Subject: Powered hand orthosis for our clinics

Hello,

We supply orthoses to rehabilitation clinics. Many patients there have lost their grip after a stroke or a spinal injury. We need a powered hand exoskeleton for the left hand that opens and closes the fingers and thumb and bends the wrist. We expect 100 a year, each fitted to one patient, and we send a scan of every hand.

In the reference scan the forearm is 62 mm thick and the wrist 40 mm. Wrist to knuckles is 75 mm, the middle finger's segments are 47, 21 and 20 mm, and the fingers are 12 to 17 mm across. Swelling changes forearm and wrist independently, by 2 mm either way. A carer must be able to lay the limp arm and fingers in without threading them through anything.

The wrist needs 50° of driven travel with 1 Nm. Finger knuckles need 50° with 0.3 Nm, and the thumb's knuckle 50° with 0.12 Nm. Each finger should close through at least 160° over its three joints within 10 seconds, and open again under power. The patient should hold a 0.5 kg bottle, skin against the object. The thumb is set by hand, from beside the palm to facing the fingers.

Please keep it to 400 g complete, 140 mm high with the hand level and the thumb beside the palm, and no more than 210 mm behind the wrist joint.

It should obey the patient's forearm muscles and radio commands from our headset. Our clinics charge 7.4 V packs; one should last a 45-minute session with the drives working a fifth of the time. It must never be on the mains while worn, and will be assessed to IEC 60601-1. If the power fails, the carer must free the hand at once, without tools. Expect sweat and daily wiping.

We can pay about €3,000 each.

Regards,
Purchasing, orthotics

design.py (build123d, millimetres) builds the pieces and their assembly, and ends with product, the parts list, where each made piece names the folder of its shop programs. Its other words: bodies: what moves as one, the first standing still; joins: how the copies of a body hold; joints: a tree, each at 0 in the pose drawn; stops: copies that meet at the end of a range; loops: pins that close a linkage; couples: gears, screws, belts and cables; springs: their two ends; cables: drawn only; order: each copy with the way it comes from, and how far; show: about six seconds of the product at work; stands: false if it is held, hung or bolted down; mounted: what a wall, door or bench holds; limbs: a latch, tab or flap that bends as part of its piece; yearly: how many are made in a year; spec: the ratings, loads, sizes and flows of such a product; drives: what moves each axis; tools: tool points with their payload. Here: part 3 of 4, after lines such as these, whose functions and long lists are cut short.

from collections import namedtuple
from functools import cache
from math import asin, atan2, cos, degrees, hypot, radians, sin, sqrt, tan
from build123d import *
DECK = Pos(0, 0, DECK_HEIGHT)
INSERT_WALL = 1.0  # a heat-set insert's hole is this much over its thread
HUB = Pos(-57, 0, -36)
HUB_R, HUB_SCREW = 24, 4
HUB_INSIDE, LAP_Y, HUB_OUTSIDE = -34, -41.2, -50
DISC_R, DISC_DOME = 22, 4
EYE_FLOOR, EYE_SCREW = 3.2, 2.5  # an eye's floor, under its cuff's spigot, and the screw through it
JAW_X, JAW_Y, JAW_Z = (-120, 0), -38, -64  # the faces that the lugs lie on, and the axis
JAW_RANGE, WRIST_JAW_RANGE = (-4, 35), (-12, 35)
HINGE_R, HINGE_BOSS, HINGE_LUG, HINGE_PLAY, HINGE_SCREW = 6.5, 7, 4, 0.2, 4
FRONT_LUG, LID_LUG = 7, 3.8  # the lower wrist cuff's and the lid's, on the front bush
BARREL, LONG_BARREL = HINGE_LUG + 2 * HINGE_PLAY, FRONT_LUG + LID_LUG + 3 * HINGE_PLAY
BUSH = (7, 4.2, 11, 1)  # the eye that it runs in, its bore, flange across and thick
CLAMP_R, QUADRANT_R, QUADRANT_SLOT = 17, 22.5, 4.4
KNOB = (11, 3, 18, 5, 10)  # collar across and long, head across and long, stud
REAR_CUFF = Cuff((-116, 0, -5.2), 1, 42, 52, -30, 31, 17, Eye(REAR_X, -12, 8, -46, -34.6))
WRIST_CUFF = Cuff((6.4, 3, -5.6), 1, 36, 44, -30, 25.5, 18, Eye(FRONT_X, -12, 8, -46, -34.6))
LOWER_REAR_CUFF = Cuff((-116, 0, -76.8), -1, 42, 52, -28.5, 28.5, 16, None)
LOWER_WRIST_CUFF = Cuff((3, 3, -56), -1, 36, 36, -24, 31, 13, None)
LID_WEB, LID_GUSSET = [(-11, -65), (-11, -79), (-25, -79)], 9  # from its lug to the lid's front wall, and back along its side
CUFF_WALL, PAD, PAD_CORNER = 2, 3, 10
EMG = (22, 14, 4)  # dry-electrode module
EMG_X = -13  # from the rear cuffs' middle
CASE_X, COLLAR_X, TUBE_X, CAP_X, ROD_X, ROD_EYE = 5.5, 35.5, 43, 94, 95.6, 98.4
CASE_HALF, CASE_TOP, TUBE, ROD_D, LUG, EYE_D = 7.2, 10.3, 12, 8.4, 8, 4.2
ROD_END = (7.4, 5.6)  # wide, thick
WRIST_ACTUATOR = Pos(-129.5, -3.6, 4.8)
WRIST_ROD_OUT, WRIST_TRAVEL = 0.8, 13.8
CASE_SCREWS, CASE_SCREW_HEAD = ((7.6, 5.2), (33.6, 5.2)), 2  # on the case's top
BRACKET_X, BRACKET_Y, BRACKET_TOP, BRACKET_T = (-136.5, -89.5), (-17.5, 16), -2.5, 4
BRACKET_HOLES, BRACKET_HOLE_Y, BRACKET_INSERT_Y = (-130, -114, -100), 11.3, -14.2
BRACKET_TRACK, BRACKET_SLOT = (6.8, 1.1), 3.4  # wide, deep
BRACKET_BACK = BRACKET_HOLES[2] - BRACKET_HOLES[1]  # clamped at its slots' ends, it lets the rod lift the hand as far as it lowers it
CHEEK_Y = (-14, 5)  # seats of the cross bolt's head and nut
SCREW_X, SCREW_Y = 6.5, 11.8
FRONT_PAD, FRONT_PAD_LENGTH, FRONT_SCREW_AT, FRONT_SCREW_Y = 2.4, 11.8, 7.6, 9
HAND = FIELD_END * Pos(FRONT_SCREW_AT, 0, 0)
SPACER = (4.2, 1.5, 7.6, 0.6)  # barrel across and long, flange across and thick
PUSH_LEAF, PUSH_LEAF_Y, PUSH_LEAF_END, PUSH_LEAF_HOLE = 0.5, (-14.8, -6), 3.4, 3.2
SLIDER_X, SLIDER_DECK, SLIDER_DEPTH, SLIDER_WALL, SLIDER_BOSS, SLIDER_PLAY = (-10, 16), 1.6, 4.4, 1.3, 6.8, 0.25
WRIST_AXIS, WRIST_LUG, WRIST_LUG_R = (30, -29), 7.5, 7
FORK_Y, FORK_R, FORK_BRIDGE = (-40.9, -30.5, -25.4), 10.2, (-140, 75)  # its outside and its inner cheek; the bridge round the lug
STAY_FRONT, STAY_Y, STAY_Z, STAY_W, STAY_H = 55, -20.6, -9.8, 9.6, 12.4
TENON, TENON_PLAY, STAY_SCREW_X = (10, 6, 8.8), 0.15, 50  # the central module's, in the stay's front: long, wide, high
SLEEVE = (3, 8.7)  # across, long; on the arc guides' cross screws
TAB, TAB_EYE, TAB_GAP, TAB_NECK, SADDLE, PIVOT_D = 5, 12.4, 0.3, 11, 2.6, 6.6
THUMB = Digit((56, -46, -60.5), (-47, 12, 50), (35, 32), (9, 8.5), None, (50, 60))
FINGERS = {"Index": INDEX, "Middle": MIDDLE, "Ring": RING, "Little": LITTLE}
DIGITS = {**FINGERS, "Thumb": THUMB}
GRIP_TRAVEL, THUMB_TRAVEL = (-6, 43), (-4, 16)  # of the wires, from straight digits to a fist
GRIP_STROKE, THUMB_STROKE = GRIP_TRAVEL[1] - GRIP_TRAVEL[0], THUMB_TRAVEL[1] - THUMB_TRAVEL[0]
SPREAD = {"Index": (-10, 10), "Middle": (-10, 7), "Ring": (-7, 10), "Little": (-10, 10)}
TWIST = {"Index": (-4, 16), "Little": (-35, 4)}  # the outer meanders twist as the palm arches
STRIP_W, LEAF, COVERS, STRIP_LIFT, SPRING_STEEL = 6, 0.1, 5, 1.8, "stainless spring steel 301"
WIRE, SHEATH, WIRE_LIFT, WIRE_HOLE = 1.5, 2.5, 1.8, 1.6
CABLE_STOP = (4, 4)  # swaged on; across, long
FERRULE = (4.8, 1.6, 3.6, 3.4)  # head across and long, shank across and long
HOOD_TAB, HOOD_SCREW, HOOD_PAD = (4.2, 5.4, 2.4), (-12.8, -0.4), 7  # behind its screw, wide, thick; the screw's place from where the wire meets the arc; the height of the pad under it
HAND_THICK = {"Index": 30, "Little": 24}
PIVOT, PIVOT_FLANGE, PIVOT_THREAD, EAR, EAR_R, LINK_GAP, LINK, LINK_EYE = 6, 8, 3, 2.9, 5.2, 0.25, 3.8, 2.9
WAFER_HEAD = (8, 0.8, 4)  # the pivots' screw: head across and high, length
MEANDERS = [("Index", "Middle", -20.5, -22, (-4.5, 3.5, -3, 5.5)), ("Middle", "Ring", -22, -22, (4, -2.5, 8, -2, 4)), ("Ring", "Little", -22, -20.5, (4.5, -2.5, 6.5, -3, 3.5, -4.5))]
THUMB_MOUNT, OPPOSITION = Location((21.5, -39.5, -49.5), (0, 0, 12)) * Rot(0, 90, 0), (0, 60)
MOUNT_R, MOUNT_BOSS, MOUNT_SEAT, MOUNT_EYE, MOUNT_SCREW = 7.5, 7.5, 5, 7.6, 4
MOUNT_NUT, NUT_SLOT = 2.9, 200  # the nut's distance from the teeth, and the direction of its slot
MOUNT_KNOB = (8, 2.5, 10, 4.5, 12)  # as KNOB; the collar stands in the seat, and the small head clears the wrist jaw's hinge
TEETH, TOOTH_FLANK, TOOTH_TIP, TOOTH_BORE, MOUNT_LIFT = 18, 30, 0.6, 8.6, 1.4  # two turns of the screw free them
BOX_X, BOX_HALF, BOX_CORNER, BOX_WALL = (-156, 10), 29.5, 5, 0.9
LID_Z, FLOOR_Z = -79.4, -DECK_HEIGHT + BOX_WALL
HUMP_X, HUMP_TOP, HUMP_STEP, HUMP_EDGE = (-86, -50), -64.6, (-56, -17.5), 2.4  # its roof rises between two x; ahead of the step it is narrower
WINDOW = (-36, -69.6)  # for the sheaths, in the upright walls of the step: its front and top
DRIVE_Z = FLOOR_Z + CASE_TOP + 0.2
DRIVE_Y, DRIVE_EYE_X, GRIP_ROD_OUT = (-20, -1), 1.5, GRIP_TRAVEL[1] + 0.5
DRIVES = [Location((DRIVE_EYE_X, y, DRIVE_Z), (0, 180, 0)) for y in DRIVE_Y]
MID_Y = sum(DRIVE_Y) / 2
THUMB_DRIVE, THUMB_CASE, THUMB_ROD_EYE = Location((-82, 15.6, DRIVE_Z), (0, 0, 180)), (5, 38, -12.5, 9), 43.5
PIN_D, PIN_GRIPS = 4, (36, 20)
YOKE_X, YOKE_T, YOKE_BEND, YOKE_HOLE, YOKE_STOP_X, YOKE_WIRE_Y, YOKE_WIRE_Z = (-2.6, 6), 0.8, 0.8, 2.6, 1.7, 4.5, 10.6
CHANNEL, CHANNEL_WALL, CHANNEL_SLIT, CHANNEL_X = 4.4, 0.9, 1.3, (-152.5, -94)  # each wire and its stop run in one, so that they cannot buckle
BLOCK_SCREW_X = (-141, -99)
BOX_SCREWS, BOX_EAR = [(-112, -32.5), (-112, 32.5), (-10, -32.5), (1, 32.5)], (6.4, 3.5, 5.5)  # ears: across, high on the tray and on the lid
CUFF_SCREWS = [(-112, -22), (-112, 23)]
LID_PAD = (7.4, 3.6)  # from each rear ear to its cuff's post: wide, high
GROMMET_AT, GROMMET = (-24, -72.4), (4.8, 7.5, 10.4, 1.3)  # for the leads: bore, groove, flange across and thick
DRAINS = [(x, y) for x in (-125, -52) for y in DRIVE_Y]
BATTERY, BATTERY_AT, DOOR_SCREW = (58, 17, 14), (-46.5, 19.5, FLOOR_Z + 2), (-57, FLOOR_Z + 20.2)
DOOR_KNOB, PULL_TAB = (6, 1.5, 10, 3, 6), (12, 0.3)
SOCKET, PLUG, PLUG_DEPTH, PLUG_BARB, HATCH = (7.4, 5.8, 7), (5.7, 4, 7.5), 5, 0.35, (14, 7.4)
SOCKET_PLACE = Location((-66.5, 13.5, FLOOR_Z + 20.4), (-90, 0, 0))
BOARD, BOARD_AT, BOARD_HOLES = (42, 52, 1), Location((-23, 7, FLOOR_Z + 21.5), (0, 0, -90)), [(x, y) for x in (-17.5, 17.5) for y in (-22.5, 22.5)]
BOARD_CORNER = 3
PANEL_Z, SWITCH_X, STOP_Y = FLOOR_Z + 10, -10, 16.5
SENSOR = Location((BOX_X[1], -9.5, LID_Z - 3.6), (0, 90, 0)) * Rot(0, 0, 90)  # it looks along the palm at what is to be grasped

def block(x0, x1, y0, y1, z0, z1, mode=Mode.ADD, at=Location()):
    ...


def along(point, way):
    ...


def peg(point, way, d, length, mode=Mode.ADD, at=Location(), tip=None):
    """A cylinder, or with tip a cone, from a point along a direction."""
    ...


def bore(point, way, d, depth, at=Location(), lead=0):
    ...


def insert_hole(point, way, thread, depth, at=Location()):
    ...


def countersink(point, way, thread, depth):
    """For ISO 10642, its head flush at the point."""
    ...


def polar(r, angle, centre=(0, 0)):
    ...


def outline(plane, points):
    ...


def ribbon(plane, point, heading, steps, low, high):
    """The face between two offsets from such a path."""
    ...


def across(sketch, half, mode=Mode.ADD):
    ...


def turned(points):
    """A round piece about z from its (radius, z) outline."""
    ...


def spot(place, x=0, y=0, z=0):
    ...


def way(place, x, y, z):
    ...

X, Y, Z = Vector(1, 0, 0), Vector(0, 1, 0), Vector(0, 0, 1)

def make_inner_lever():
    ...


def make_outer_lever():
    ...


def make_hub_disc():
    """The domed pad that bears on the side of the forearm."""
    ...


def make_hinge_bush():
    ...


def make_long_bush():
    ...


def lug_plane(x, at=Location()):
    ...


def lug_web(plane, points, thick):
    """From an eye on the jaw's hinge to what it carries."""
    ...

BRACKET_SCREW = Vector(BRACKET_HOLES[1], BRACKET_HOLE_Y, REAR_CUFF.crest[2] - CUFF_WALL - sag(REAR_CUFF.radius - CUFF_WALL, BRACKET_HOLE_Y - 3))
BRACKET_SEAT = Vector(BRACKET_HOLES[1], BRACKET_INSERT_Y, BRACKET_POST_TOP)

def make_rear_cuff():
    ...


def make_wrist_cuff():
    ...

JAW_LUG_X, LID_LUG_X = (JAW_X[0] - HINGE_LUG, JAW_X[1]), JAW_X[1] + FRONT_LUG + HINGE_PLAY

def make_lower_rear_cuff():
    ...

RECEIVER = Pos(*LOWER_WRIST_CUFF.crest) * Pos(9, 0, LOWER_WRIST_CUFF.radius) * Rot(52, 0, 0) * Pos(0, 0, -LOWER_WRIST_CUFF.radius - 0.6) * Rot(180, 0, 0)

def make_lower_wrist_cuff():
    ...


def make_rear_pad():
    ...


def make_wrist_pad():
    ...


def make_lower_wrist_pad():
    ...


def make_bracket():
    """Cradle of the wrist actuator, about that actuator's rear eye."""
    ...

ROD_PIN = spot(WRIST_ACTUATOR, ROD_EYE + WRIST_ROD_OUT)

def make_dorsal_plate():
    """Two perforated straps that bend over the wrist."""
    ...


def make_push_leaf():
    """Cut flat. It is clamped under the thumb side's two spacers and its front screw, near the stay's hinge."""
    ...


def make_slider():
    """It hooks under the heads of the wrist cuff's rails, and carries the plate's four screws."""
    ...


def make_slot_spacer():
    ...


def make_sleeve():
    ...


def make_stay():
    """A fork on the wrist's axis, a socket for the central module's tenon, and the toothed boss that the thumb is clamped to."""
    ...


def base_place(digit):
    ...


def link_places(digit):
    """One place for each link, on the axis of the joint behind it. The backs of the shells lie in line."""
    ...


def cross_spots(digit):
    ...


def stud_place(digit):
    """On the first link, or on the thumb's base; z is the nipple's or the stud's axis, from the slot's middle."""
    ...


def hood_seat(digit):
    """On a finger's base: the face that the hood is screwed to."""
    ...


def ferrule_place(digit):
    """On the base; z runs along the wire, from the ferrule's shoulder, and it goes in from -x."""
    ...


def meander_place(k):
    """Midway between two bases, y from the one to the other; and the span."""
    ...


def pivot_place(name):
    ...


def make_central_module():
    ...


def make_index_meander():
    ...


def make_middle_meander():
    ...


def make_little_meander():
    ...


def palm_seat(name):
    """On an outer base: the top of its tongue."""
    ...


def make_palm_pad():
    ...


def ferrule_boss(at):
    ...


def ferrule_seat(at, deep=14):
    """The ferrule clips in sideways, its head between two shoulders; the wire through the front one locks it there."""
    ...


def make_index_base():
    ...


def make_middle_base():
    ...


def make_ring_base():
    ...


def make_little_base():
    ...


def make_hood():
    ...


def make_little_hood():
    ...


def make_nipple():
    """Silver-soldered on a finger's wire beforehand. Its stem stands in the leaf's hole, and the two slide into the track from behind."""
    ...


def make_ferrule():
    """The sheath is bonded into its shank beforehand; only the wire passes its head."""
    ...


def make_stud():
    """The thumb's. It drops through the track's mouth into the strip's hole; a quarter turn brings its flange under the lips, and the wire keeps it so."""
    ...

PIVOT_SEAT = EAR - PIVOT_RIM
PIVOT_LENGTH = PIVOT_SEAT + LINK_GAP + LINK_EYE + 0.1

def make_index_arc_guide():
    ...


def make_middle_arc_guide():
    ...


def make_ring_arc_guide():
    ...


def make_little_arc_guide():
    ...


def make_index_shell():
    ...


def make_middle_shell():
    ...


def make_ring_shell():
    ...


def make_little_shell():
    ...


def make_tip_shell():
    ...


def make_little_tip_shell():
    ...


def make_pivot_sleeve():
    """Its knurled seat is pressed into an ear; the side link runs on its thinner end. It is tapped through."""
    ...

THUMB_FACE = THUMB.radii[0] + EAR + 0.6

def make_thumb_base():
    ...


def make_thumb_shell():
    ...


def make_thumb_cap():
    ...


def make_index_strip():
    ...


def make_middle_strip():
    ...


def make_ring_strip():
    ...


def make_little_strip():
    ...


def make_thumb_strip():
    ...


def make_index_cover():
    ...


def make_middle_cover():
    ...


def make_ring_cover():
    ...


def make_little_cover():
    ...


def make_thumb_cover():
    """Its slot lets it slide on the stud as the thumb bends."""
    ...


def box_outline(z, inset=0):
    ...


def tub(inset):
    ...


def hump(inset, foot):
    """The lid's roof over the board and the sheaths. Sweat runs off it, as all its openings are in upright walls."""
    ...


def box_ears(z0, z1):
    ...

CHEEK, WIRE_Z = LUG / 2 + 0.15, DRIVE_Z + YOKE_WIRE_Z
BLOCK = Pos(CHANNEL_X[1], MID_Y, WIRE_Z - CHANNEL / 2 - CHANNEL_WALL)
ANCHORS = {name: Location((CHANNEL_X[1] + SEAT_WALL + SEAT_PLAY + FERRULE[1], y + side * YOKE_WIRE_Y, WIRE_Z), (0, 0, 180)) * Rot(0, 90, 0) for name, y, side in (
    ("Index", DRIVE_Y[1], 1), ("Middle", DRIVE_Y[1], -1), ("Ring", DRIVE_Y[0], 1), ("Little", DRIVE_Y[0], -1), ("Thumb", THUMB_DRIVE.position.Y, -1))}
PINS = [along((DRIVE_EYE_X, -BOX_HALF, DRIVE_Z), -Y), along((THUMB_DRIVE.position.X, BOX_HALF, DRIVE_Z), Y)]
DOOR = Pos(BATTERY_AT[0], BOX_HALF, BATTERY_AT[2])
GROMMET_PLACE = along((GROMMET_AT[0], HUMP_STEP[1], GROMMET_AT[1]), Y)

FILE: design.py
def make_tray():
    wall, foot, top, seat = BOX_HALF - BOX_WALL + 0.2, FLOOR_Z - 0.2, DRIVE_Z + 4.6, BLOCK.position.Z
    eye, (x, y, z), (length, width, height) = THUMB_DRIVE.position, BATTERY_AT, BATTERY
    with BuildPart() as part:
        add(tub(0))
        add(tub(BOX_WALL), mode=Mode.SUBTRACT)
        box_ears(LID_Z - BOX_EAR[1], LID_Z)
        for y0, y1 in ((DRIVE_Y[0] - CHEEK - 2.6, DRIVE_Y[0] - CHEEK), (DRIVE_Y[0] + CHEEK, MID_Y - 2.8), (MID_Y + 2.8, DRIVE_Y[1] - CHEEK), (DRIVE_Y[1] + CHEEK, PIN_GRIPS[0] - BOX_HALF)):
            block(DRIVE_EYE_X - 4.6, DRIVE_EYE_X + 4.2, y0, y1, foot, top)
        peg((DRIVE_EYE_X, -wall, DRIVE_Z), Y, 7, 3)
        block(BLOCK_SCREW_X[0], BOX_X[1] - 1, MID_Y - 0.6, MID_Y + 0.6, foot, DRIVE_Z)  # the spine takes the sheaths' force back to the pins
        block(*BLOCK_SCREW_X, MID_Y - 0.6, MID_Y + 0.6, foot, seat)
        for post in BLOCK_SCREW_X:
            peg((post, MID_Y, foot), Z, 6, seat - foot)
            insert_hole((post, MID_Y, seat), -Z, 2.5, 5.5)
        block(-90, -88.6, -wall, eye.Y + THUMB_CASE[2] + 3, foot, DRIVE_Z - TUBE / 2 - 0.1)  # the tubes lie on this rib
        for y0, y1 in ((BOX_HALF - PIN_GRIPS[1], eye.Y - CHEEK), (eye.Y + CHEEK, eye.Y + CHEEK + 2.5)):
            block(eye.X - 4.4, eye.X + 4.4, y0, y1, foot, top)
        peg((eye.X, eye.Y + CHEEK, DRIVE_Z), Y, 7, wall - eye.Y - CHEEK)
        block(eye.X - THUMB_CASE[1] - THUMB_STROKE, eye.X - 4, eye.Y - 0.6, eye.Y + 0.6, foot, DRIVE_Z - CASE_HALF - 0.1)  # the thumb's actuator slides on this one
        for side in (-1, 1):
            block(x + side * (length / 2 + 0.2), x + side * (length / 2 + 1.4), y - width / 2 + 4, wall, foot + 0.1, z + height / 2)
            block(x + side * 18 - 0.6, x + side * 18 + 0.6, y - width / 2 - 0.2, wall, foot, z)
            block(x + side * 18 - 1.5, x + side * 18 + 1.5, y - width / 2 - 1.6, y - width / 2 - 0.2, foot, z + height / 2)
        for place in (spot(BOARD_AT, *hole) for hole in BOARD_HOLES):
            if place.Y > 0:
                block(place.X - 2.7, place.X + 2.7, place.Y - 2.7, wall, z + height + 0.3, place.Z)
            else:
                block(place.X - 2, place.X + 2, MID_Y - 1.2, MID_Y + 1.2, foot, place.Z)
                peg(place, -Z, 5.4, place.Z - seat)
            insert_hole(place, -Z, 2, 4.5)
        peg((DOOR_SCREW[0], BOX_HALF - 0.5, DOOR_SCREW[1]), -Y, 7.6, 5)
        insert_hole((DOOR_SCREW[0], BOX_HALF, DOOR_SCREW[1]), -Y, 3, 6)
        shelf = spot(SOCKET_PLACE, z=1.8)
        block(x - length / 2 - 1.4, x - length / 2 - 0.2, shelf.Y, wall, z, LID_Z - 0.3)
        block(x - length / 2 - 1.4, DOOR_SCREW[0] - 2, shelf.Y, shelf.Y + 4, z + height + 0.3, LID_Z - 0.3)
        block(DOOR_SCREW[0] - 3.6, DOOR_SCREW[0] - 2, shelf.Y, wall - 4, z + height + 1.5, LID_Z - 1.5)
        block(-SOCKET[0] / 2 - 0.1, SOCKET[0] / 2 + 0.1, -SOCKET[1], SOCKET[1] / 2 + 0.1, 0, SOCKET[2], Mode.SUBTRACT, SOCKET_PLACE)
        block(-length / 2 - 0.2, length / 2 + 0.2, -BOX_WALL - 1, 1, 0, height + 0.3, Mode.SUBTRACT, DOOR)
        block(-length / 2 - 0.2, HATCH[0] - length / 2, -BOX_WALL - 1, 1, height, height + HATCH[1], Mode.SUBTRACT, DOOR)
        for place, grip in zip(PINS, PIN_GRIPS):
            bore((0, 0, 0), -Z, EYE_D, grip, place, lead=0.4)
        for place in BOX_SCREWS:
            bore((*place, LID_Z), -Z, 2.8, BOX_EAR[1])
        for place in DRAINS:
            bore((*place, FLOOR_Z), -Z, 2.5, BOX_WALL)
        block(SWITCH_X - 4.4, SWITCH_X + 4.4, BOX_HALF - 2, BOX_HALF + 1, PANEL_Z - 6.9, PANEL_Z + 6.9, Mode.SUBTRACT)
        bore((BOX_X[1], STOP_Y, PANEL_Z), -X, 10.2, 2)
        bore((0, 0, 0), -Z, 2.4, 2, SENSOR)
    return part.part


def make_lid():
    with BuildPart() as part:
        extrude(box_outline(LID_Z, BOX_WALL + 0.3), amount=-1)
        extrude(box_outline(LID_Z, 2 * BOX_WALL + 0.1), amount=-1, mode=Mode.SUBTRACT)
        block(CHANNEL_X[0] - 0.5, HUMP_STEP[0] + 2, -BOX_HALF, 3 - BOX_HALF, LID_Z - 1, LID_Z, Mode.SUBTRACT)
        block(HUMP_X[0], BOX_X[1], HUMP_STEP[1], BOX_HALF, LID_Z - 1, LID_Z, Mode.SUBTRACT)
        extrude(box_outline(LID_Z), amount=BOX_WALL)
        add(hump(0, LID_Z))
        box_ears(LID_Z, LID_Z + BOX_EAR[2])
        for (x, y), (_, ear_y) in zip(CUFF_SCREWS, BOX_SCREWS):
            with BuildSketch(Plane.XY.offset(LID_Z)) as pad_plan:
                with Locations((x, (y + ear_y) / 2)):
                    SlotCenterToCenter(abs(ear_y - y), LID_PAD[0], rotation=90)
            extrude(pad_plan.sketch, amount=LID_PAD[1])
            bore((x, y, LID_Z), Z, 5.2, LID_PAD[1] - BOX_WALL)
        peg((LID_LUG_X, JAW_Y, JAW_Z), X, 2 * HINGE_R, LID_LUG)
        lug_web(lug_plane(LID_LUG_X), LID_WEB, BOX_X[1] - LID_LUG_X)
        extrude(outline(Plane.XY.offset(JAW_Z - HINGE_R), [(LID_LUG_X, JAW_Y + HINGE_R), (LID_LUG_X, HUMP_STEP[1] + 3), (LID_LUG_X - LID_GUSSET, HUMP_STEP[1] + 0.5)]), amount=1.2, dir=-Z)
        bore((LID_LUG_X, JAW_Y, JAW_Z), X, BUSH[0], LID_LUG)
        add(hump(BOX_WALL, LID_Z - 2), mode=Mode.SUBTRACT)
        block(HUMP_STEP[0] - 4, WINDOW[0], -BOX_HALF, HUMP_STEP[1] + 3, LID_Z + 2 * BOX_WALL, WINDOW[1], Mode.SUBTRACT)
        for place in BOX_SCREWS:
            insert_hole((*place, LID_Z), Z, 2.5, BOX_EAR[2])
        for place in CUFF_SCREWS:
            bore((*place, LID_Z), Z, 2.9, LID_PAD[1])
        bore((0, 0, 0), Z, GROMMET[1], BOX_WALL, GROMMET_PLACE)
    return part.part

def make_battery_door():
    """The pack is unplugged and comes out to be charged, so no mains lead ever reaches the wearer."""
    (length, _, height), screw_at = BATTERY, (DOOR_SCREW[0] - BATTERY_AT[0], DOOR_SCREW[1] - BATTERY_AT[2])
    with BuildPart() as part:
        with BuildSketch(Plane.XZ):
            with Locations((0, height / 2 + 0.15)):
                RectangleRounded(length + 2.4, height + 2.6, 1.5)
            with Locations(((HATCH[0] - length) / 2, height + HATCH[1] / 2 - 1)):
                RectangleRounded(HATCH[0] + 2.4, HATCH[1] + 4, 1.5)
            with Locations((screw_at[0], screw_at[1] - 2)):
                SlotCenterToCenter(4, 8, rotation=90)
            with Locations(screw_at):
                Circle(1.7, mode=Mode.SUBTRACT)
        extrude(amount=BOX_WALL, dir=Y)
        with BuildSketch(Plane.XZ):
            with Locations((0, height / 2 + 0.15)):
                RectangleRounded(length, height - 0.1, 1.5)
                Rectangle(length - 2.4, height - 2.5, mode=Mode.SUBTRACT)
        extrude(amount=BOX_WALL + 0.1, dir=-Y)
    return part.part


def make_sheath_block():
    """Five slit channels that guide the wires, their ferrules' seats, and pads over the actuators' tubes."""
    at, (rear, front), r = BLOCK.inverse(), CHANNEL_X, CHANNEL / 2 + CHANNEL_WALL
    lanes, end = sorted(place.position.Y for place in ANCHORS.values()), ANCHORS["Thumb"].position.X + FERRULE[3]
    with BuildPart() as part:
        for place in ANCHORS.values():
            peg((rear, place.position.Y, WIRE_Z), X, 2 * r, front - rear, at=at)
            ferrule_boss(at * place)
        block(front - 1, end, lanes[0], lanes[-1], WIRE_Z - r, WIRE_Z - 0.8, at=at)
        for x in BLOCK_SCREW_X:
            block(x - 1.2, x + 1.2, lanes[0], lanes[-1], WIRE_Z - 1, WIRE_Z + r - 0.1, at=at)
            block(x - 3.6, x + 3.6, MID_Y - 4, MID_Y + 4, WIRE_Z - r, WIRE_Z + r - 0.1, at=at)
            countersink(spot(at, x, MID_Y, WIRE_Z + r - 0.1), -Z, 2.5, 2 * r)
        for y in DRIVE_Y:
            block(end - 3.4, end, y - 2, y + 2, DRIVE_Z + TUBE / 2 + 0.15, WIRE_Z - 1, at=at)
        for place in ANCHORS.values():
            y = place.position.Y
            bore((rear, y, WIRE_Z), X, CHANNEL, front - rear, at, lead=0.3)
            block(rear, front, y - CHANNEL_SLIT / 2, y + CHANNEL_SLIT / 2, WIRE_Z - r - 1, WIRE_Z, Mode.SUBTRACT, at)
            ferrule_seat(at * place)
    return part.part


YOKE_TOP, YOKE_NOTCH = YOKE_WIRE_Z - WIRE / 2 - 0.1, (CABLE_STOP[1] + 0.2, YOKE_WIRE_Z - CABLE_STOP[0] / 2 - 0.1)


def make_yoke():
    """A channel on a rod's end. Its flanges reach up through the slits, and each takes a cable's stop in a notch."""
    r = YOKE_BEND + YOKE_T / 2
    leg = YOKE_TOP - ROD_END[1] / 2 - YOKE_T / 2 - r
    steps = [(leg, 0), (r, -90), (2 * (YOKE_WIRE_Y - r), 0), (r, -90), (leg, 0)]
    with BuildPart() as part:
        extrude(ribbon(Plane.YZ.offset(YOKE_X[0]), (-YOKE_WIRE_Y, YOKE_TOP), -90, steps, -YOKE_T / 2, YOKE_T / 2), amount=YOKE_X[1] - YOKE_X[0], dir=X)
        block(YOKE_STOP_X - YOKE_NOTCH[0] / 2, YOKE_STOP_X + YOKE_NOTCH[0] / 2, -2 * YOKE_WIRE_Y, 2 * YOKE_WIRE_Y, YOKE_NOTCH[1], YOKE_TOP, Mode.SUBTRACT)
        bore((0, 0, 0), Z, YOKE_HOLE, YOKE_TOP)
    return part.part


def make_board():
    with BuildPart() as part:
        with BuildSketch():
            RectangleRounded(*BOARD[:2], BOARD_CORNER)
            with Locations(BOARD_HOLES):
                Circle(1.1, mode=Mode.SUBTRACT)
        extrude(amount=BOARD[2])
    return part.part


# ---- bought units ----

def rear_lug():
    peg((0, -LUG / 2, 0), Y, 8.6, LUG)
    block(0, CASE_X + 0.5, -LUG / 2, LUG / 2, -4.3, 4.3)
    bore((0, -LUG / 2, 0), Y, EYE_D, LUG)


def make_actuator_case():
    with BuildPart() as part:
        block(CASE_X, COLLAR_X, -CASE_HALF, CASE_HALF, -CASE_HALF, CASE_TOP)
        fillet(part.edges(), 1)
        with BuildSketch(Plane.YZ.offset(COLLAR_X)):
            RectangleRounded(2 * CASE_HALF - 0.4, 2 * CASE_HALF - 0.4, 1.6)
        extrude(amount=TUBE_X - COLLAR_X)
        rear_lug()
        block(2.5, CASE_X + 0.5, -3.8, 3.8, 3, 9)
        for x, y in CASE_SCREWS:
            bore((x, y, CASE_TOP), -Z, CASE_SCREW_HEAD + 0.6, 0.8)
            peg((x, y, CASE_TOP - 0.8), Z, CASE_SCREW_HEAD, 0.7)
            block(x - 0.7, x + 0.7, y - 0.15, y + 0.15, CASE_TOP - 0.5, CASE_TOP, Mode.SUBTRACT)
        block(COLLAR_X, TUBE_X, -0.15, 0.15, CASE_HALF - 0.5, CASE_HALF, Mode.SUBTRACT)  # the seam of its two halves
    return part.part


def square_tube(x0, x1, size):
    with BuildPart() as part:
        block(x0, x1, -size / 2, size / 2, -size / 2, size / 2)
        chamfer(part.edges().filter_by(Axis.X), 0.8)
        bore((x0, 0, 0), X, ROD_D + 0.1, x1 - x0)
    return part.part


def make_actuator_tube():
    with BuildPart() as part:
        add(square_tube(TUBE_X, CAP_X, TUBE))
        for side in (-1, 1):
            bore((CAP_X - 3.5, side * TUBE / 2, 0), -Y * side, 3, 0.8)
    return part.part


def make_actuator_cap():
    return square_tube(CAP_X, CAP_X + 1.3, TUBE - 0.4)


def make_actuator_rod():
    with BuildPart() as part:
        peg((TUBE_X + 0.5, 0, 0), X, ROD_D, ROD_X - TUBE_X - 0.5)
    return part.part


def rod_end(x):
    block(x - ROD_EYE + ROD_X, x + 3.6, -ROD_END[0] / 2, ROD_END[0] / 2, -ROD_END[1] / 2, ROD_END[1] / 2)
    bore((x, 0, -ROD_END[1] / 2), Z, 2.5, ROD_END[1])


def make_rod_end():
    with BuildPart() as part:
        rod_end(ROD_EYE)
        fillet(part.edges().filter_by(Axis.X), 1.4)
    return part.part


def make_thumb_actuator_case():
    x0, x1, y0, y1 = THUMB_CASE
    with BuildPart() as part:
        block(x0, x1, y0, y1, -CASE_HALF, CASE_HALF)
        fillet(part.edges(), 1.5)
        rear_lug()
        bore((x1, 0, 0), -X, 6.1, 28)
    return part.part


def make_thumb_actuator_rod():
    with BuildPart() as part:
        peg((12, 0, 0), X, 6, THUMB_ROD_EYE - 12 - 2.7)
        rod_end(THUMB_ROD_EYE)
    return part.part


def module(length, width, height, edge=1):
    with BuildPart() as part:
        with BuildSketch():
            RectangleRounded(length, width, edge)
        extrude(amount=height)
    return part.part


def make_emg_sensor():
    with BuildPart() as part:
        add(module(EMG[0], EMG[1], EMG[2] - 0.5, 2))
        with Locations(Pos(0, 0, EMG[2] - 0.5)), GridLocations(8, 0, 3, 1):
            Box(2.5, 10, 1)
    return part.part


def make_distance_sensor():
    with BuildPart() as part:
        add(module(7, 6, 2))
        for x in (-1.5, 1.5):
            bore((x, 0, 2), -Z, 1.4, 0.4)
    return part.part


def make_receiver():
    return module(13, 6, 3.6, 1.5)


def make_battery():
    """With the ribbon that it is pulled out by, folded against its side."""
    (_, width, height), (wide, thick) = BATTERY, PULL_TAB
    with BuildPart() as part:
        add(module(*BATTERY, 2))
        block(-wide / 2, wide / 2, width / 2, width / 2 + 3 * thick, 2, 2 + thick)
        block(-wide / 2, wide / 2, width / 2 + 2 * thick, width / 2 + 3 * thick, 2, height - 2)
    return part.part


def make_battery_socket():
    with BuildPart() as part:
        add(module(*SOCKET, 0.4))
        block(-PLUG[0] / 2, PLUG[0] / 2, -PLUG[1] / 2, PLUG[1] / 2, SOCKET[2] - PLUG_DEPTH, SOCKET[2], Mode.SUBTRACT)
        block(-0.6, 0.6, -SOCKET[1], 0, SOCKET[2] - PLUG_DEPTH, SOCKET[2], Mode.SUBTRACT)  # its keyway
        block(-SOCKET[0], SOCKET[0], -0.8, 0.8, SOCKET[2] - PLUG_DEPTH + 1, SOCKET[2] - PLUG_DEPTH + 3.5, Mode.SUBTRACT)  # windows for the plug's ramps
    return part.part


def make_battery_plug():
    with BuildPart() as part:
        add(module(*PLUG, 0.3))
        block(-0.5, 0.5, -PLUG[1] / 2 - 0.7, 0, 0, PLUG[2])
        block(-SOCKET[0] / 2, SOCKET[0] / 2, -PLUG[1] / 2, PLUG[1] / 2, PLUG[2] - 0.8, PLUG[2])
        edge = [(PLUG[0] / 2, 1.2), (PLUG[0] / 2 + PLUG_BARB, 2.8), (PLUG[0] / 2, 3.4)]
        across(outline(Plane.XZ, [*edge, *((-x, z) for x, z in edge[::-1])]), 0.6)
    return part.part


def make_cable_stop():
    return ring(WIRE, CABLE_STOP[0], -CABLE_STOP[1] / 2, CABLE_STOP[1] / 2)


def make_grommet():
    eye, groove, flange, thick = GROMMET
    return turned([(eye / 2, -thick), (flange / 2 - 0.6, -thick), (flange / 2, 0), (groove / 2, 0), (groove / 2, BOX_WALL), (flange / 2, BOX_WALL), (flange / 2 - 0.6, BOX_WALL + thick), (eye / 2, BOX_WALL + thick)])


def make_main_switch():
    with BuildPart() as part:
        block(-4.3, 4.3, -6.8, 6.8, -11, 0)
        block(-5.2, 5.2, -7.5, 7.5, 0, 1.5)
        for y in (-3, 3):
            block(-1.4, 1.4, y - 0.25, y + 0.25, -14.5, -11)
        extrude(outline(Plane.YZ, [(-5, 1.5), (5, 1.5), (5, 4), (0, 2.6), (-5, 2.2)]), amount=3.2, both=True)
    return part.part


def make_stop_button():
    with BuildPart() as part:
        add(turned([(0, -9), (5, -9), (5, 0), (6.2, 0), (6.2, 1.5), (3.5, 1.5), (3.5, 3.5), (6, 3.5), (6, 5), (4, 6.2), (0, 6.5)]))
        for y in (-2, 2):
            block(-1.2, 1.2, y - 0.25, y + 0.25, -12.5, -9)
    return part.part


def pull_pin(grip):
    """A sprung ball in its end stands behind the last cheek; it is not drawn"""
    return turned([(0, -grip - 2.8), (PIN_D / 2 - 0.6, -grip - 2.8), (PIN_D / 2, -grip - 2.1), (PIN_D / 2, 0), (3.5, 0), (2.5, 2), (2.5, 4.5), (5, 5.5), (5, 7.5), (4, 8.5), (0, 8.5)])


def knurled_screw(d, collar, collar_length, head, head_length, length):
    top = collar_length + head_length
    with BuildPart() as part:
        add(turned([(0, -length), (d / 2, -length), (d / 2, 0), (collar / 2, 0), (collar / 2, collar_length), (head / 2, collar_length), (head / 2, top - 0.5), (head / 2 - 0.5, top), (0, top)]))
        with BuildSketch(Plane.XY.offset(collar_length)):
            with PolarLocations(head / 2 + head / 16, 10):
                Circle(head / 8)
        extrude(amount=head_length, mode=Mode.SUBTRACT)
    return part.part


def make_clamp_knob():
    return knurled_screw(HINGE_SCREW, *KNOB)


def make_door_screw():
    return knurled_screw(3, *DOOR_KNOB)


def make_mount_screw():
    return knurled_screw(MOUNT_SCREW, *MOUNT_KNOB)


def make_pivot_screw():
    head, high, length = WAFER_HEAD
    with BuildPart() as part:
        add(turned([(0, -length), (PIVOT_THREAD / 2, -length), (PIVOT_THREAD / 2, 0), (head / 2, 0), (head / 2, high - 0.3), (head / 2 - 0.6, high), (0, high)]))
        with BuildSketch(Plane.XY.offset(high)):
            RegularPolygon(0.75, 6, major_radius=False)
        extrude(amount=-1.5, mode=Mode.SUBTRACT)
    return part.part


# ---- standard parts ----

CAP_HEADS = {2: 3.8, 2.5: 4.5}
NUTS = {2: (4, 1), 3: (5.5, 2.4), 4: (7, 3.2)}
PITCH = {2: 0.4, 2.5: 0.45, 3: 0.5, 4: 0.7}


@cache
def screw(standard, d, length):
    with BuildPart() as part:
        peg((0, 0, 0), -Z, d, length)
        if standard == "ISO10642":
            top = 0
            peg((0, 0, 0), -Z, 2.24 * d, 0.62 * d, tip=d)
        elif standard == "ISO4026":
            top = 0
        elif standard == "ISO4762":
            top = d
            peg((0, 0, 0), Z, CAP_HEADS[d], d)
            chamfer(part.edges().group_by(Axis.Z)[-1], 0.1 * d)
        else:
            r, top = 0.95 * d, 0.55 * d
            with BuildSketch(Plane.XZ):
                with BuildLine():
                    Polyline((0.42 * r, top), (0, top), (0, 0), (r, 0), (r, 0.16 * top))
                    ThreePointArc((r, 0.16 * top), (0.75 * r, 0.68 * top), (0.42 * r, top))
                make_face()
            revolve(axis=Axis.Z)
        with BuildSketch(Plane.XY.offset(top)):
            RegularPolygon({"ISO4762": 0.8, "ISO4026": 0.5}.get(standard, 0.63) * d / 2, 6, major_radius=False)
        extrude(amount=-0.4 * d, mode=Mode.SUBTRACT)
    return part.part


@cache
def nut(d, collar=0):
    """ISO 4032, in M2 the thin ISO 4035, or with a collar ISO 10511."""
    with BuildPart() as part:
        with BuildSketch():
            RegularPolygon(NUTS[d][0] / 2, 6, major_radius=False)
            Circle(d / 2, mode=Mode.SUBTRACT)
        extrude(amount=NUTS[d][1])
        if collar:
            peg((0, 0, NUTS[d][1]), Z, NUTS[d][0] - 0.4, collar, tip=NUTS[d][0] - 1.4)
            bore((0, 0, NUTS[d][1]), Z, d, collar)
    return part.part


@cache
def ring(bore_d, d, z0, z1):
    return turned([(bore_d / 2, z0), (d / 2, z0), (d / 2, z1), (bore_d / 2, z1)])


def insert(d, length):
    return ring(d, d + INSERT_WALL, -length, 0)


# ---- where the small parts sit ----

CUFFS = (REAR_CUFF, WRIST_CUFF)
DECK_SCREWS = [(x, y, PUSH_LEAF * (y > 0)) for y in (-SCREW_Y, SCREW_Y) for x in (-SCREW_X, SCREW_X)]
UNDER = Rot(180, 0, 0)
BASES = {name: DECK * base_place(digit) for name, digit in DIGITS.items()}
LINKS = {name: [DECK * place for place in link_places(digit)] for name, digit in DIGITS.items()}
STUDS = {**{name: LINKS[name][0] * stud_place(digit) for name, digit in FINGERS.items()}, "Thumb": BASES["Thumb"] * stud_place(THUMB)}
FERRULES = {name: BASES[name] * ferrule_place(digit) for name, digit in DIGITS.items()}
HOOD_SEATS = [BASES[name] * hood_seat(digit) for name, digit in FINGERS.items()]
COVER_PLACES = {name: [Pos(way(links[-1], 0, 0, 1) * k * LEAF) * (BASES[name] if name == "Thumb" else links[0]) for k in range(COVERS)] for name, links in LINKS.items()}
MEANDER_PLACES = [DECK * meander_place(k)[0] for k in range(len(MEANDERS))]
CROSS_PINS = [LINKS[name][0] * along((x, -SLEEVE[1] / 2, z), Y) for name, digit in FINGERS.items() for x, z in cross_spots(digit)]
STAY_PIN = DECK * along((STAY_SCREW_X, STAY_Y - STAY_W / 2, STAY_Z), Y)
HINGES = [DECK * along(*face) for face in (((JAW_X[0], JAW_Y, JAW_Z), -X), ((JAW_X[1], JAW_Y, JAW_Z), X), ((WRIST_AXIS[0], FORK_Y[0] + LONG_BARREL, WRIST_AXIS[1]), -Y))]
CLAMPS = [DECK * along((x, JAW_Y - CLAMP_R, JAW_Z), -X) for x in JAW_X]
MOUNT = DECK * THUMB_MOUNT
PIVOTS = [link * along((0, digit.radii[0] + EAR - PIVOT_SEAT, 0), Y) for name, digit in FINGERS.items() for link in LINKS[name][1:]]
PIVOTS += [link * along((0, PIVOT_SEAT - THUMB_FACE, 0), -Y) for link in LINKS["Thumb"]]
ACTUATORS = [DECK * place for place in (WRIST_ACTUATOR, *DRIVES)]
RODS = [place * Pos(out, 0, 0) for place, out in zip(ACTUATORS, (WRIST_ROD_OUT, GRIP_ROD_OUT, GRIP_ROD_OUT))]
THUMB_ROD = DECK * THUMB_DRIVE * Pos(THUMB_TRAVEL[1] + 0.5, 0, 0)
YOKES = [*(rod * Pos(ROD_EYE, 0, 0) * UNDER for rod in RODS[1:]), THUMB_ROD * Pos(THUMB_ROD_EYE, 0, 0)]
STOPS = {name: along((spot(YOKES[k], YOKE_STOP_X).X, *tuple(spot(DECK * ANCHORS[name]))[1:]), X) for name, k in zip(ANCHORS, (1, 1, 0, 0, 2))}
BLOCK_SCREWS = [DECK * Pos(x, MID_Y, BLOCK.position.Z) for x in BLOCK_SCREW_X]
BOARD_PLACE = DECK * BOARD_AT
DOOR_FACE = DECK * along((DOOR_SCREW[0], BOX_HALF, DOOR_SCREW[1]), Y)
EMG_PLACES = [DECK * Pos(*cuff.crest) * (UNDER if cuff.up > 0 else Location()) * Pos(EMG_X, 0, CUFF_WALL - 0.4) for cuff in (REAR_CUFF, LOWER_REAR_CUFF)]
CUFF_SEATS = [DECK * Pos(x, y, LID_Z + LID_PAD[1] - BOX_WALL) * UNDER for x, y in CUFF_SCREWS]
PLUG_PLACE = DECK * SOCKET_PLACE * Pos(0, 0, SOCKET[2] - PLUG_DEPTH)


if __name__ == "__main__":
    tip, emg, rear_pad, spacer, sleeve, pivot, nipple, ferrule, yoke = make_tip_shell(), make_emg_sensor(), make_rear_pad(), make_slot_spacer(), make_sleeve(), make_pivot_sleeve(), make_nipple(), make_ferrule(), make_yoke()
    case, tube, cap, rod, end, stop = make_actuator_case(), make_actuator_tube(), make_actuator_cap(), make_actuator_rod(), make_rod_end(), make_cable_stop()
    bush, knob, pivot_screw, long_hood, palm_pad = make_long_bush(), make_clamp_knob(), make_pivot_screw(), make_hood(), make_palm_pad()
    covers = dict(zip(DIGITS, (make_index_cover(), make_middle_cover(), make_ring_cover(), make_little_cover(), make_thumb_cover())))
    assembly = Compound(children=[
        DECK * HUB * make_inner_lever(),  # Inner lever-1
        DECK * HUB * make_outer_lever(),  # Outer lever-1
        DECK * HUB * along((0, HUB_INSIDE, 0), Y) * make_hub_disc(),  # Hub disc-1
        DECK * HUB * along((0, HUB_INSIDE + DISC_DOME, 0), Y) * screw("ISO10642", HUB_SCREW, 12),  # Hub screw-1
        DECK * HUB * along((0, LAP_Y + 3, 0), Y) * insert(4, 4),  # Insert M4-1
        *[place * insert(HINGE_SCREW, 4) for place in (*HINGES, CLAMPS[0])],  # Insert M4
        HINGES[0] * make_hinge_bush(),  # Hinge bush-1
        *[place * bush for place in HINGES[1:]],  # Long bush
        HINGES[0] * Pos(0, 0, BARREL + BUSH[3]) * screw("ISO7380", HINGE_SCREW, 10),  # Hinge screw-1
        *[place * Pos(0, 0, LONG_BARREL + BUSH[3]) * screw("ISO7380", HINGE_SCREW, 16) for place in HINGES[1:]],  # Long hinge screw
        *[place * Pos(0, 0, HINGE_LUG) * knob for place in CLAMPS],  # Clamp knob
        DECK * Pos(*REAR_CUFF.crest) * make_rear_cuff(),  # Rear cuff-1
        DECK * Pos(*WRIST_CUFF.crest) * make_wrist_cuff(),  # Wrist cuff-1
        DECK * Pos(*LOWER_REAR_CUFF.crest) * make_lower_rear_cuff(),  # Lower rear cuff-1
        DECK * Pos(*LOWER_WRIST_CUFF.crest) * make_lower_wrist_cuff(),  # Lower wrist cuff-1
        *[DECK * along((c.eye.x, c.eye.outer, c.eye.z), -Y) * screw("ISO4762", EYE_SCREW, 8) for c in CUFFS],  # Cuff screw
        *[DECK * along((c.eye.x, c.eye.outer + EYE_FLOOR + 0.2, c.eye.z), -Y) * insert(EYE_SCREW, 4) for c in CUFFS],  # Insert M2.5
        DECK * Pos(*REAR_CUFF.crest) * rear_pad,  # Rear pad-1
        DECK * Pos(*LOWER_REAR_CUFF.crest) * UNDER * rear_pad,  # Rear pad-2
        DECK * Pos(*WRIST_CUFF.crest) * make_wrist_pad(),  # Wrist pad-1
        DECK * Pos(*LOWER_WRIST_CUFF.crest) * UNDER * make_lower_wrist_pad(),  # Lower wrist pad-1
        *[place * emg for place in EMG_PLACES],  # EMG sensor
        DECK * RECEIVER * make_receiver(),  # Receiver-1
        ACTUATORS[0] * make_bracket(),  # Bracket-1
        DECK * Pos(BRACKET_SCREW) * UNDER * screw("ISO10642", 3, 8),  # Bracket screw-1
        DECK * Pos(BRACKET_HOLES[1], BRACKET_HOLE_Y, BRACKET_TOP - BRACKET_TRACK[1]) * nut(3),  # Bracket nut-1
        DECK * Pos(BRACKET_HOLES[1], BRACKET_INSERT_Y, BRACKET_TOP) * screw("ISO7380", 3, 6),  # Short bracket screw-1
        DECK * Pos(BRACKET_SEAT) * insert(3, 4),  # Insert M3-1
        *[place * case for place in ACTUATORS],  # Actuator case
        *[place * tube for place in ACTUATORS],  # Actuator tube
        *[place * cap for place in ACTUATORS],  # Actuator cap
        *[place * rod for place in RODS],  # Actuator rod
        *[place * end for place in RODS],  # Rod end
        ACTUATORS[0] * along((0, CHEEK_Y[0] - WRIST_ACTUATOR.position.Y, 0), -Y) * screw("ISO7380", 4, 25),  # Cross bolt-1
        ACTUATORS[0] * along((0, CHEEK_Y[1] - WRIST_ACTUATOR.position.Y, 0), Y) * nut(4, 1.8),  # Cross bolt nut-1
        DECK * make_dorsal_plate(),  # Dorsal plate-1
        DECK * make_push_leaf(),  # Push leaf-1
        DECK * make_slider(),  # Slider-1
        DECK * Pos(ROD_PIN.X, ROD_PIN.Y, -SLIDER_DECK) * UNDER * ring(2.7, 6, 0, 0.5),  # Washer M2.5-1
        DECK * Pos(ROD_PIN.X, ROD_PIN.Y, -SLIDER_DECK - 0.5) * UNDER * screw("ISO7380", 2.5, 10),  # Rod screw-1
        *[DECK * Pos(x, y, PUSH_LEAF) * spacer for x, y, _ in DECK_SCREWS],  # Slot spacer
        *[DECK * Pos(x, y, PUSH_LEAF + SPACER[1] + SPACER[3]) * screw("ISO7380", 3, 6) for x, y, _ in DECK_SCREWS],  # Plate screw
        *[DECK * Pos(*point) * insert(3, 4) for point in DECK_SCREWS],  # Insert M3
        DECK * HAND * make_central_module(),  # Central module-1
        *[DECK * pivot_place(name) * Pos(0, 0, FRONT_PAD) * ring(3.2, 7, 0, 0.5) for name in ("Middle", "Ring")],  # Washer M3
        *[DECK * pivot_place(name) * Pos(0, 0, FRONT_PAD + 0.5) * screw("ISO7380", 3, 6) for name in ("Middle", "Ring")],  # Plate screw
        *[DECK * pivot_place(name) * insert(3, 4) for name in ("Middle", "Ring")],  # Insert M3
        DECK * make_stay(),  # Stay-1
        STAY_PIN * UNDER * screw("ISO4762", 2, 12),  # Stay screw-1
        BASES["Index"] * make_index_base(),  # Index base-1
        BASES["Middle"] * make_middle_base(),  # Middle base-1
        BASES["Ring"] * make_ring_base(),  # Ring base-1
        BASES["Little"] * make_little_base(),  # Little base-1
        BASES["Thumb"] * make_thumb_base(),  # Thumb base-1
        *[BASES[name] * palm_seat(name) * palm_pad for name in HAND_THICK],  # Palm pad
        MEANDER_PLACES[0] * make_index_meander(),  # Index meander-1
        MEANDER_PLACES[1] * make_middle_meander(),  # Middle meander-1
        MEANDER_PLACES[2] * make_little_meander(),  # Little meander-1
        LINKS["Index"][0] * make_index_arc_guide(),  # Index arc guide-1
        LINKS["Middle"][0] * make_middle_arc_guide(),  # Middle arc guide-1
        LINKS["Ring"][0] * make_ring_arc_guide(),  # Ring arc guide-1
        LINKS["Little"][0] * make_little_arc_guide(),  # Little arc guide-1
        LINKS["Index"][1] * make_index_shell(),  # Index shell-1
        LINKS["Middle"][1] * make_middle_shell(),  # Middle shell-1
        LINKS["Ring"][1] * make_ring_shell(),  # Ring shell-1
        LINKS["Little"][1] * make_little_shell(),  # Little shell-1
        LINKS["Thumb"][0] * make_thumb_shell(),  # Thumb shell-1
        *[LINKS[name][2] * tip for name in ("Index", "Middle", "Ring")],  # Tip shell
        LINKS["Little"][2] * make_little_tip_shell(),  # Little tip shell-1
        LINKS["Thumb"][1] * make_thumb_cap(),  # Thumb cap-1
        LINKS["Index"][0] * make_index_strip(),  # Index strip-1
        LINKS["Middle"][0] * make_middle_strip(),  # Middle strip-1
        LINKS["Ring"][0] * make_ring_strip(),  # Ring strip-1
        LINKS["Little"][0] * make_little_strip(),  # Little strip-1
        BASES["Thumb"] * make_thumb_strip(),  # Thumb strip-1
        *[place * covers["Index"] for place in COVER_PLACES["Index"]],  # Index cover
        *[place * covers["Middle"] for place in COVER_PLACES["Middle"]],  # Middle cover
        *[place * covers["Ring"] for place in COVER_PLACES["Ring"]],  # Ring cover
        *[place * covers["Little"] for place in COVER_PLACES["Little"]],  # Little cover
        *[place * covers["Thumb"] for place in COVER_PLACES["Thumb"]],  # Thumb cover
        *[STUDS[name] * nipple for name in FINGERS],  # Nipple
        STUDS["Thumb"] * make_stud(),  # Stud-1
        STUDS["Thumb"] * Pos(0, 0, WIRE_LIFT + WIRE / 2 + 3) * screw("ISO4026", 2.5, 3),  # Wire screw-1
        *[BASES[name] * long_hood for name in ("Index", "Middle", "Ring")],  # Hood
        BASES["Little"] * make_little_hood(),  # Little hood-1
        *[place * Pos(0, 0, HOOD_TAB[2]) * ring(2.2, 5, 0, 0.3) for place in HOOD_SEATS],  # Washer M2
        *[place * Pos(0, 0, HOOD_TAB[2] + 0.3) * screw("ISO4762", 2, 5) for place in HOOD_SEATS],  # Hood screw
        *[place * ferrule for place in FERRULES.values()],  # Ferrule
        *[place * sleeve for place in CROSS_PINS],  # Sleeve
        *[place * UNDER * screw("ISO4762", 2, 10) for place in CROSS_PINS],  # Guide screw
        *[place * Pos(0, 0, SLEEVE[1]) * nut(2) for place in CROSS_PINS],  # Nut M2
        STAY_PIN * Pos(0, 0, STAY_W) * nut(2),  # Nut M2-9
        *[place * pivot for place in PIVOTS],  # Pivot sleeve
        *[place * Pos(0, 0, PIVOT_LENGTH) * pivot_screw for place in PIVOTS],  # Pivot screw
        MOUNT * Pos(0, 0, MOUNT_NUT) * Rot(0, 0, NUT_SLOT) * nut(MOUNT_SCREW),  # Mount nut-1
        CLAMPS[1] * insert(HINGE_SCREW, 4),  # Insert M4-6
        MOUNT * Pos(0, 0, -MOUNT_SEAT) * UNDER * ring(4.3, 9, 0, 0.8),  # Washer M4-1
        MOUNT * Pos(0, 0, -MOUNT_SEAT - 0.8) * UNDER * make_mount_screw(),  # Mount screw-1
        DECK * make_tray(),  # Tray-1
        DECK * make_lid(),  # Lid-1
        DECK * GROMMET_PLACE * make_grommet(),  # Grommet-1
        DECK * SENSOR * make_distance_sensor(),  # Distance sensor-1
        *[DECK * Pos(x, y, LID_Z - BOX_EAR[1]) * UNDER * screw("ISO7380", 2.5, 8) for x, y in BOX_SCREWS],  # Box screw
        *[DECK * Pos(x, y, LID_Z) * UNDER * insert(2.5, 4) for x, y in BOX_SCREWS],  # Insert M2.5
        *[place * screw("ISO7380", 2.5, 5) for place in CUFF_SEATS],  # Lid screw
        *[place * Pos(0, 0, -BOX_WALL) * insert(2.5, 4) for place in CUFF_SEATS],  # Insert M2.5
        DECK * PINS[0] * pull_pin(PIN_GRIPS[0]),  # Release pin-1
        DECK * PINS[1] * pull_pin(PIN_GRIPS[1]),  # Thumb release pin-1
        DECK * THUMB_DRIVE * make_thumb_actuator_case(),  # Thumb actuator case-1
        THUMB_ROD * make_thumb_actuator_rod(),  # Thumb actuator rod-1
        DECK * BLOCK * make_sheath_block(),  # Sheath block-1
        *[place * Pos(0, 0, CHANNEL + 2 * CHANNEL_WALL - 0.1) * screw("ISO10642", 2.5, 10) for place in BLOCK_SCREWS],  # Block screw
        *[place * insert(2.5, 4) for place in BLOCK_SCREWS],  # Insert M2.5
        *[DECK * place * ferrule for place in ANCHORS.values()],  # Ferrule
        *[place * yoke for place in YOKES],  # Yoke
        *[place * stop for place in STOPS.values()],  # Cable stop
        *[place * Pos(0, 0, ROD_END[1] / 2 + YOKE_T) * screw("ISO7380", 2.5, 6) for place in YOKES],  # Yoke screw
        BOARD_PLACE * make_board(),  # Board-1
        *[BOARD_PLACE * Pos(x, y, BOARD[2]) * screw("ISO4762", 2, 5) for x, y in BOARD_HOLES],  # Screw M2
        *[BOARD_PLACE * Pos(x, y, 0) * insert(2, 3) for x, y in BOARD_HOLES],  # Insert M2
        *[place * insert(2, 3) for place in HOOD_SEATS],  # Insert M2
        DECK * Pos(*BATTERY_AT) * make_battery(),  # Battery-1
        DECK * SOCKET_PLACE * make_battery_socket(),  # Battery socket-1
        PLUG_PLACE * make_battery_plug(),  # Battery plug-1
        DECK * DOOR * make_battery_door(),  # Battery door-1
        DOOR_FACE * insert(3, 4),  # Insert M3-8

        DOOR_FACE * Pos(0, 0, BOX_WALL) * make_door_screw(),  # Door screw-1
        DECK * Location((SWITCH_X, BOX_HALF, PANEL_Z), (-90, 0, 0)) * make_main_switch(),  # Main switch-1
        DECK * Location((BOX_X[1], STOP_Y, PANEL_Z), (0, 90, 0)) * make_stop_button(),  # Stop button-1
    ])


# ---- the product ----

def copies(name, *numbers):
    return [f"{name}-{n}" for n in numbers]


def made(names, material="PA12", finish="white plastic", **more):
    return {name: {"folder": name.lower().replace(" ", "_"), "material": material, "finish": finish, **more} for name in names}


def tapped(d, start, end):
    return [{"male": False, "d": d, "pitch": PITCH[d], "from": start, "to": end}]


def stud_thread(d, length):
    return [{"male": True, "d": d, "pitch": PITCH[d], "from": [0, 0, 0], "to": [0, 0, -length]}]


def on(body, point, heading):
    """A cable's point, from the deck."""
    return [body, spot(DECK, *point), Vector(heading).normalized()]


def at(body, place, point=(0, 0, 0), heading=(1, 0, 0)):
    return [body, spot(place, *point), way(place, *heading)]


def hinge(name, parent, place, axis, span, **more):
    return {"name": name, "type": "hinge", "on": parent, "moves": name, "at": place.position, "axis": way(place, *axis), "range": span, **more}


def slide(name, parent, place, axis, span, **more):
    return {**hinge(name, parent, place, axis, span, **more), "type": "slide"}


def put(names, origin=Z, travel=20):
    return {"put": [names] if isinstance(names, str) else names, "from": origin, "travel": travel}


def wrist_angles(push):
    """The slider's push turns the hand about the wrist's pin: by how much, and how far the plate's front then slopes."""
    (x0, z0), (x1, z1) = ((point.X - WRIST_AXIS[0], point.Z - WRIST_AXIS[1]) for point in (PLATE_ROOT, HAND.position))
    link, arm, reach = hypot(x1 - x0, z1 - z0), hypot(x1, z1), hypot(x0 + push, z0)
    angle = degrees(atan2(z0, x0 + push)) - 90 + degrees(asin((arm**2 + reach**2 - link**2) / (2 * arm * reach)))
    x, z = polar(arm, angle)
    return degrees(atan2(z1, x1)) - angle, degrees(atan2(z1 - z0, x1 - x0) - atan2(z - z0, x - x0 - push))


ROD_OF = {"Index": "index and middle rod", "Middle": "index and middle rod", "Ring": "ring and little rod", "Little": "ring and little rod", "Thumb": "thumb rod"}
BASE_OF = {name: f"{name.lower()} {'twist' if name in TWIST else 'spread'}" for name in FINGERS}
TIPS = dict(zip(DIGITS, [*copies("Tip shell", 1, 2, 3), "Little tip shell-1", "Thumb cap-1"]))
HOODS = dict(zip(FINGERS, [*copies("Hood", 1, 2, 3), "Little hood-1"]))
PALM_PADS = dict(zip(HAND_THICK, copies("Palm pad", 1, 2)))
LEAVES = {name: [f"{name} strip-1", *copies(f"{name} cover", *range(1, COVERS + 1))] for name in DIGITS}
PLATE_ROOT = Vector(SLIDER_X[1], 0, PUSH_LEAF / 2)  # plate and leaf bend along their length
SLIDER_RANGE = (-WRIST_ROD_OUT - BRACKET_BACK, WRIST_TRAVEL)
WRIST_RANGE, PLATE_RANGE = ([low - 0.3, high + 0.3] for low, high in zip(*map(wrist_angles, SLIDER_RANGE)))
BENDING = {"plate bend": "Dorsal plate-1", "leaf bend": "Push leaf-1"}
MOUNT_UNDO = -360 * MOUNT_LIFT / PITCH[MOUNT_SCREW]
ACTUATOR_PARTS = ("Actuator case", "Actuator tube", "Actuator cap", "Actuator rod", "Rod end")

bodies = {
    "frame": ["Inner lever-1"],
    "jaw": [*(f"{name}-1" for name in ("Lower rear cuff", "Tray", "Lid", "Grommet", "Distance sensor", "Release pin", "Thumb release pin", "Thumb actuator case", "Sheath block", "Board",
                                       "Battery", "Battery socket", "Battery plug", "Battery door", "Door screw", "Main switch", "Stop button")),
            "Rear pad-2", "EMG sensor-2", "Insert M3-8", *(f"{name}-{n}" for name in ACTUATOR_PARTS[:3] for n in (2, 3)),
            *(f"{name}-{n}" for name in ("Box screw", "Screw M2", "Insert M2") for n in range(1, 5)), *copies("Lid screw", 1, 2), *copies("Insert M2.5", *range(3, 11)), *copies("Block screw", 1, 2), *copies("Ferrule", *range(6, 11))],
    "wrist jaw": ["Lower wrist cuff-1", "Lower wrist pad-1", "Receiver-1", "Insert M4-6", "Clamp knob-2"],
    "bracket": [f"{name}-1" for name in ("Bracket", "Cross bolt", "Cross bolt nut", *ACTUATOR_PARTS[:3])],
    "wrist rod": ["Actuator rod-1", "Rod end-1", "Washer M2.5-1", "Rod screw-1", "Slider-1", *BENDING.values(), *copies("Slot spacer", 1, 2, 3, 4), *copies("Plate screw", 1, 2, 3, 4), *copies("Insert M3", 2, 3, 4, 5)],
    "wrist": ["Central module-1", *copies("Washer M3", 1, 2), *copies("Plate screw", 5, 6), *copies("Insert M3", 6, 7), "Stay-1", "Stay screw-1", "Nut M2-9", "Insert M4-4", "Long bush-2", "Long hinge screw-2", "Washer M4-1"],
    "mount screw": ["Mount screw-1"],
    "ring and little rod": ["Actuator rod-2", "Rod end-2", "Yoke-1", *copies("Cable stop", 3, 4), "Yoke screw-1"],
    "index and middle rod": ["Actuator rod-3", "Rod end-3", "Yoke-2", *copies("Cable stop", 1, 2), "Yoke screw-2"],
    "thumb rod": ["Thumb actuator rod-1", "Yoke-3", "Cable stop-5", "Yoke screw-3"],
    "opposition": ["Thumb base-1", "Mount nut-1", "Ferrule-5", "Pivot sleeve-9", "Pivot screw-9"],
    "thumb stud": ["Stud-1", "Wire screw-1"],
    "thumb knuckle": ["Thumb shell-1", *LEAVES["Thumb"]],
    "thumb end joint": ["Thumb cap-1", "Pivot sleeve-10", "Pivot screw-10"],
}
joints = [
    hinge("jaw", "frame", HINGES[0] * Pos(0, 0, HINGE_LUG / 2), (0, 0, 1), JAW_RANGE, holds_by=["Clamp knob-1", "Lower rear cuff-1"], lifted=True),
    hinge("wrist jaw", "frame", HINGES[1] * Pos(0, 0, FRONT_LUG / 2), (0, 0, -1), WRIST_JAW_RANGE, holds_by=["Clamp knob-2", "Inner lever-1"], lifted=True, after={"jaw": JAW_RANGE[1]}),
    slide("bracket", "frame", DECK * Pos(BRACKET_HOLES[1], 0, REAR_CUFF.crest[2]), (1, 0, 0), [-BRACKET_BACK, 0], holds_by=["Bracket nut-1", "Bracket-1"]),
    slide("wrist rod", "frame", DECK * Pos(0, 0, -SLIDER_DECK), (1, 0, 0), SLIDER_RANGE, after={"bracket": -BRACKET_BACK}),
    hinge("wrist", "frame", HINGES[2] * Pos(0, 0, WRIST_LUG / 2), (0, 0, -1), WRIST_RANGE),
    {**hinge("opposition", "wrist", MOUNT, (0, 0, 1), {"slide": [0, MOUNT_LIFT], "turn": OPPOSITION}, holds_by=["Stay-1", "Thumb base-1"], after={"mount screw": MOUNT_UNDO, "opposition.slide": MOUNT_LIFT}), "type": "turn-slide"},
    {**hinge("mount screw", "opposition", MOUNT * Pos(0, 0, MOUNT_NUT + 1), (0, 0, 1), [MOUNT_UNDO, 0], pitch=PITCH[MOUNT_SCREW]), "type": "screw"},
    *(hinge(f"{name.lower()} spread", "wrist", DECK * pivot_place(name) * Pos(0, 0, -TAB / 2), (0, 0, 1), SPREAD[name], holds_by="hand") for name in ("Middle", "Ring")),
    slide("ring and little rod", "jaw", ACTUATORS[1] * Pos(CAP_X, 0, 0), (-1, 0, 0), GRIP_TRAVEL),
    slide("index and middle rod", "jaw", ACTUATORS[2] * Pos(CAP_X, 0, 0), (-1, 0, 0), GRIP_TRAVEL),
    slide("thumb rod", "jaw", DECK * THUMB_DRIVE * Pos(THUMB_CASE[1], 0, 0), (-1, 0, 0), THUMB_TRAVEL),
]
couples = []
springs = [{"copy": "Middle meander-1", **{end: [body, spot(MEANDER_PLACES[1], 0, side * (meander_place(1)[1] / 2 + 1))] for end, body, side in (("from", "middle spread", -1), ("to", "ring spread", 1))}}]
# The inserts are set hot, not pressed cold
joins = [[f"Insert {size}-{n}", host, "press"] for size, hosts in {
    "M2": [*["Tray-1"] * 4, *(f"{name} base-1" for name in FINGERS)],
    "M2.5": ["Rear cuff-1", "Wrist cuff-1", *["Lid-1"] * 4, *["Lower rear cuff-1"] * 2, *["Tray-1"] * 2],
    "M3": ["Rear cuff-1", *["Slider-1"] * 4, *["Central module-1"] * 2, "Tray-1"],
    "M4": ["Outer lever-1", "Outer lever-1", "Inner lever-1", "Stay-1", "Outer lever-1", "Lower wrist cuff-1"]}.items() for n, host in enumerate(hosts, 1)]
# The meanders and the battery's socket are bonded; pads, sensors and receiver are on double-sided tape, and peel off to be changed
joins += [[a, b, "glue"] for a, b in (
    ("Rear pad-1", "Rear cuff-1"), ("Rear pad-2", "Lower rear cuff-1"), ("Wrist pad-1", "Wrist cuff-1"), ("Lower wrist pad-1", "Lower wrist cuff-1"), ("EMG sensor-1", "Rear cuff-1"), ("EMG sensor-2", "Lower rear cuff-1"),
    ("Receiver-1", "Lower wrist cuff-1"), ("Distance sensor-1", "Tray-1"), ("Battery socket-1", "Tray-1"),
    ("Index meander-1", "Index base-1"), ("Index meander-1", "Middle base-1"), ("Middle meander-1", "Middle base-1"), ("Middle meander-1", "Ring base-1"), ("Little meander-1", "Ring base-1"), ("Little meander-1", "Little base-1"))]
# The panel parts hold by their own catches, which are not drawn
joins += [[name, "Tray-1", "snap"] for name in ("Main switch-1", "Stop button-1", "Release pin-1", "Thumb release pin-1")] + [["Grommet-1", "Lid-1", "snap"], ["Battery plug-1", "Battery socket-1", "snap"]]
joins += [["Pivot sleeve-9", "Thumb base-1", "press"], ["Pivot sleeve-10", "Thumb cap-1", "press"]]
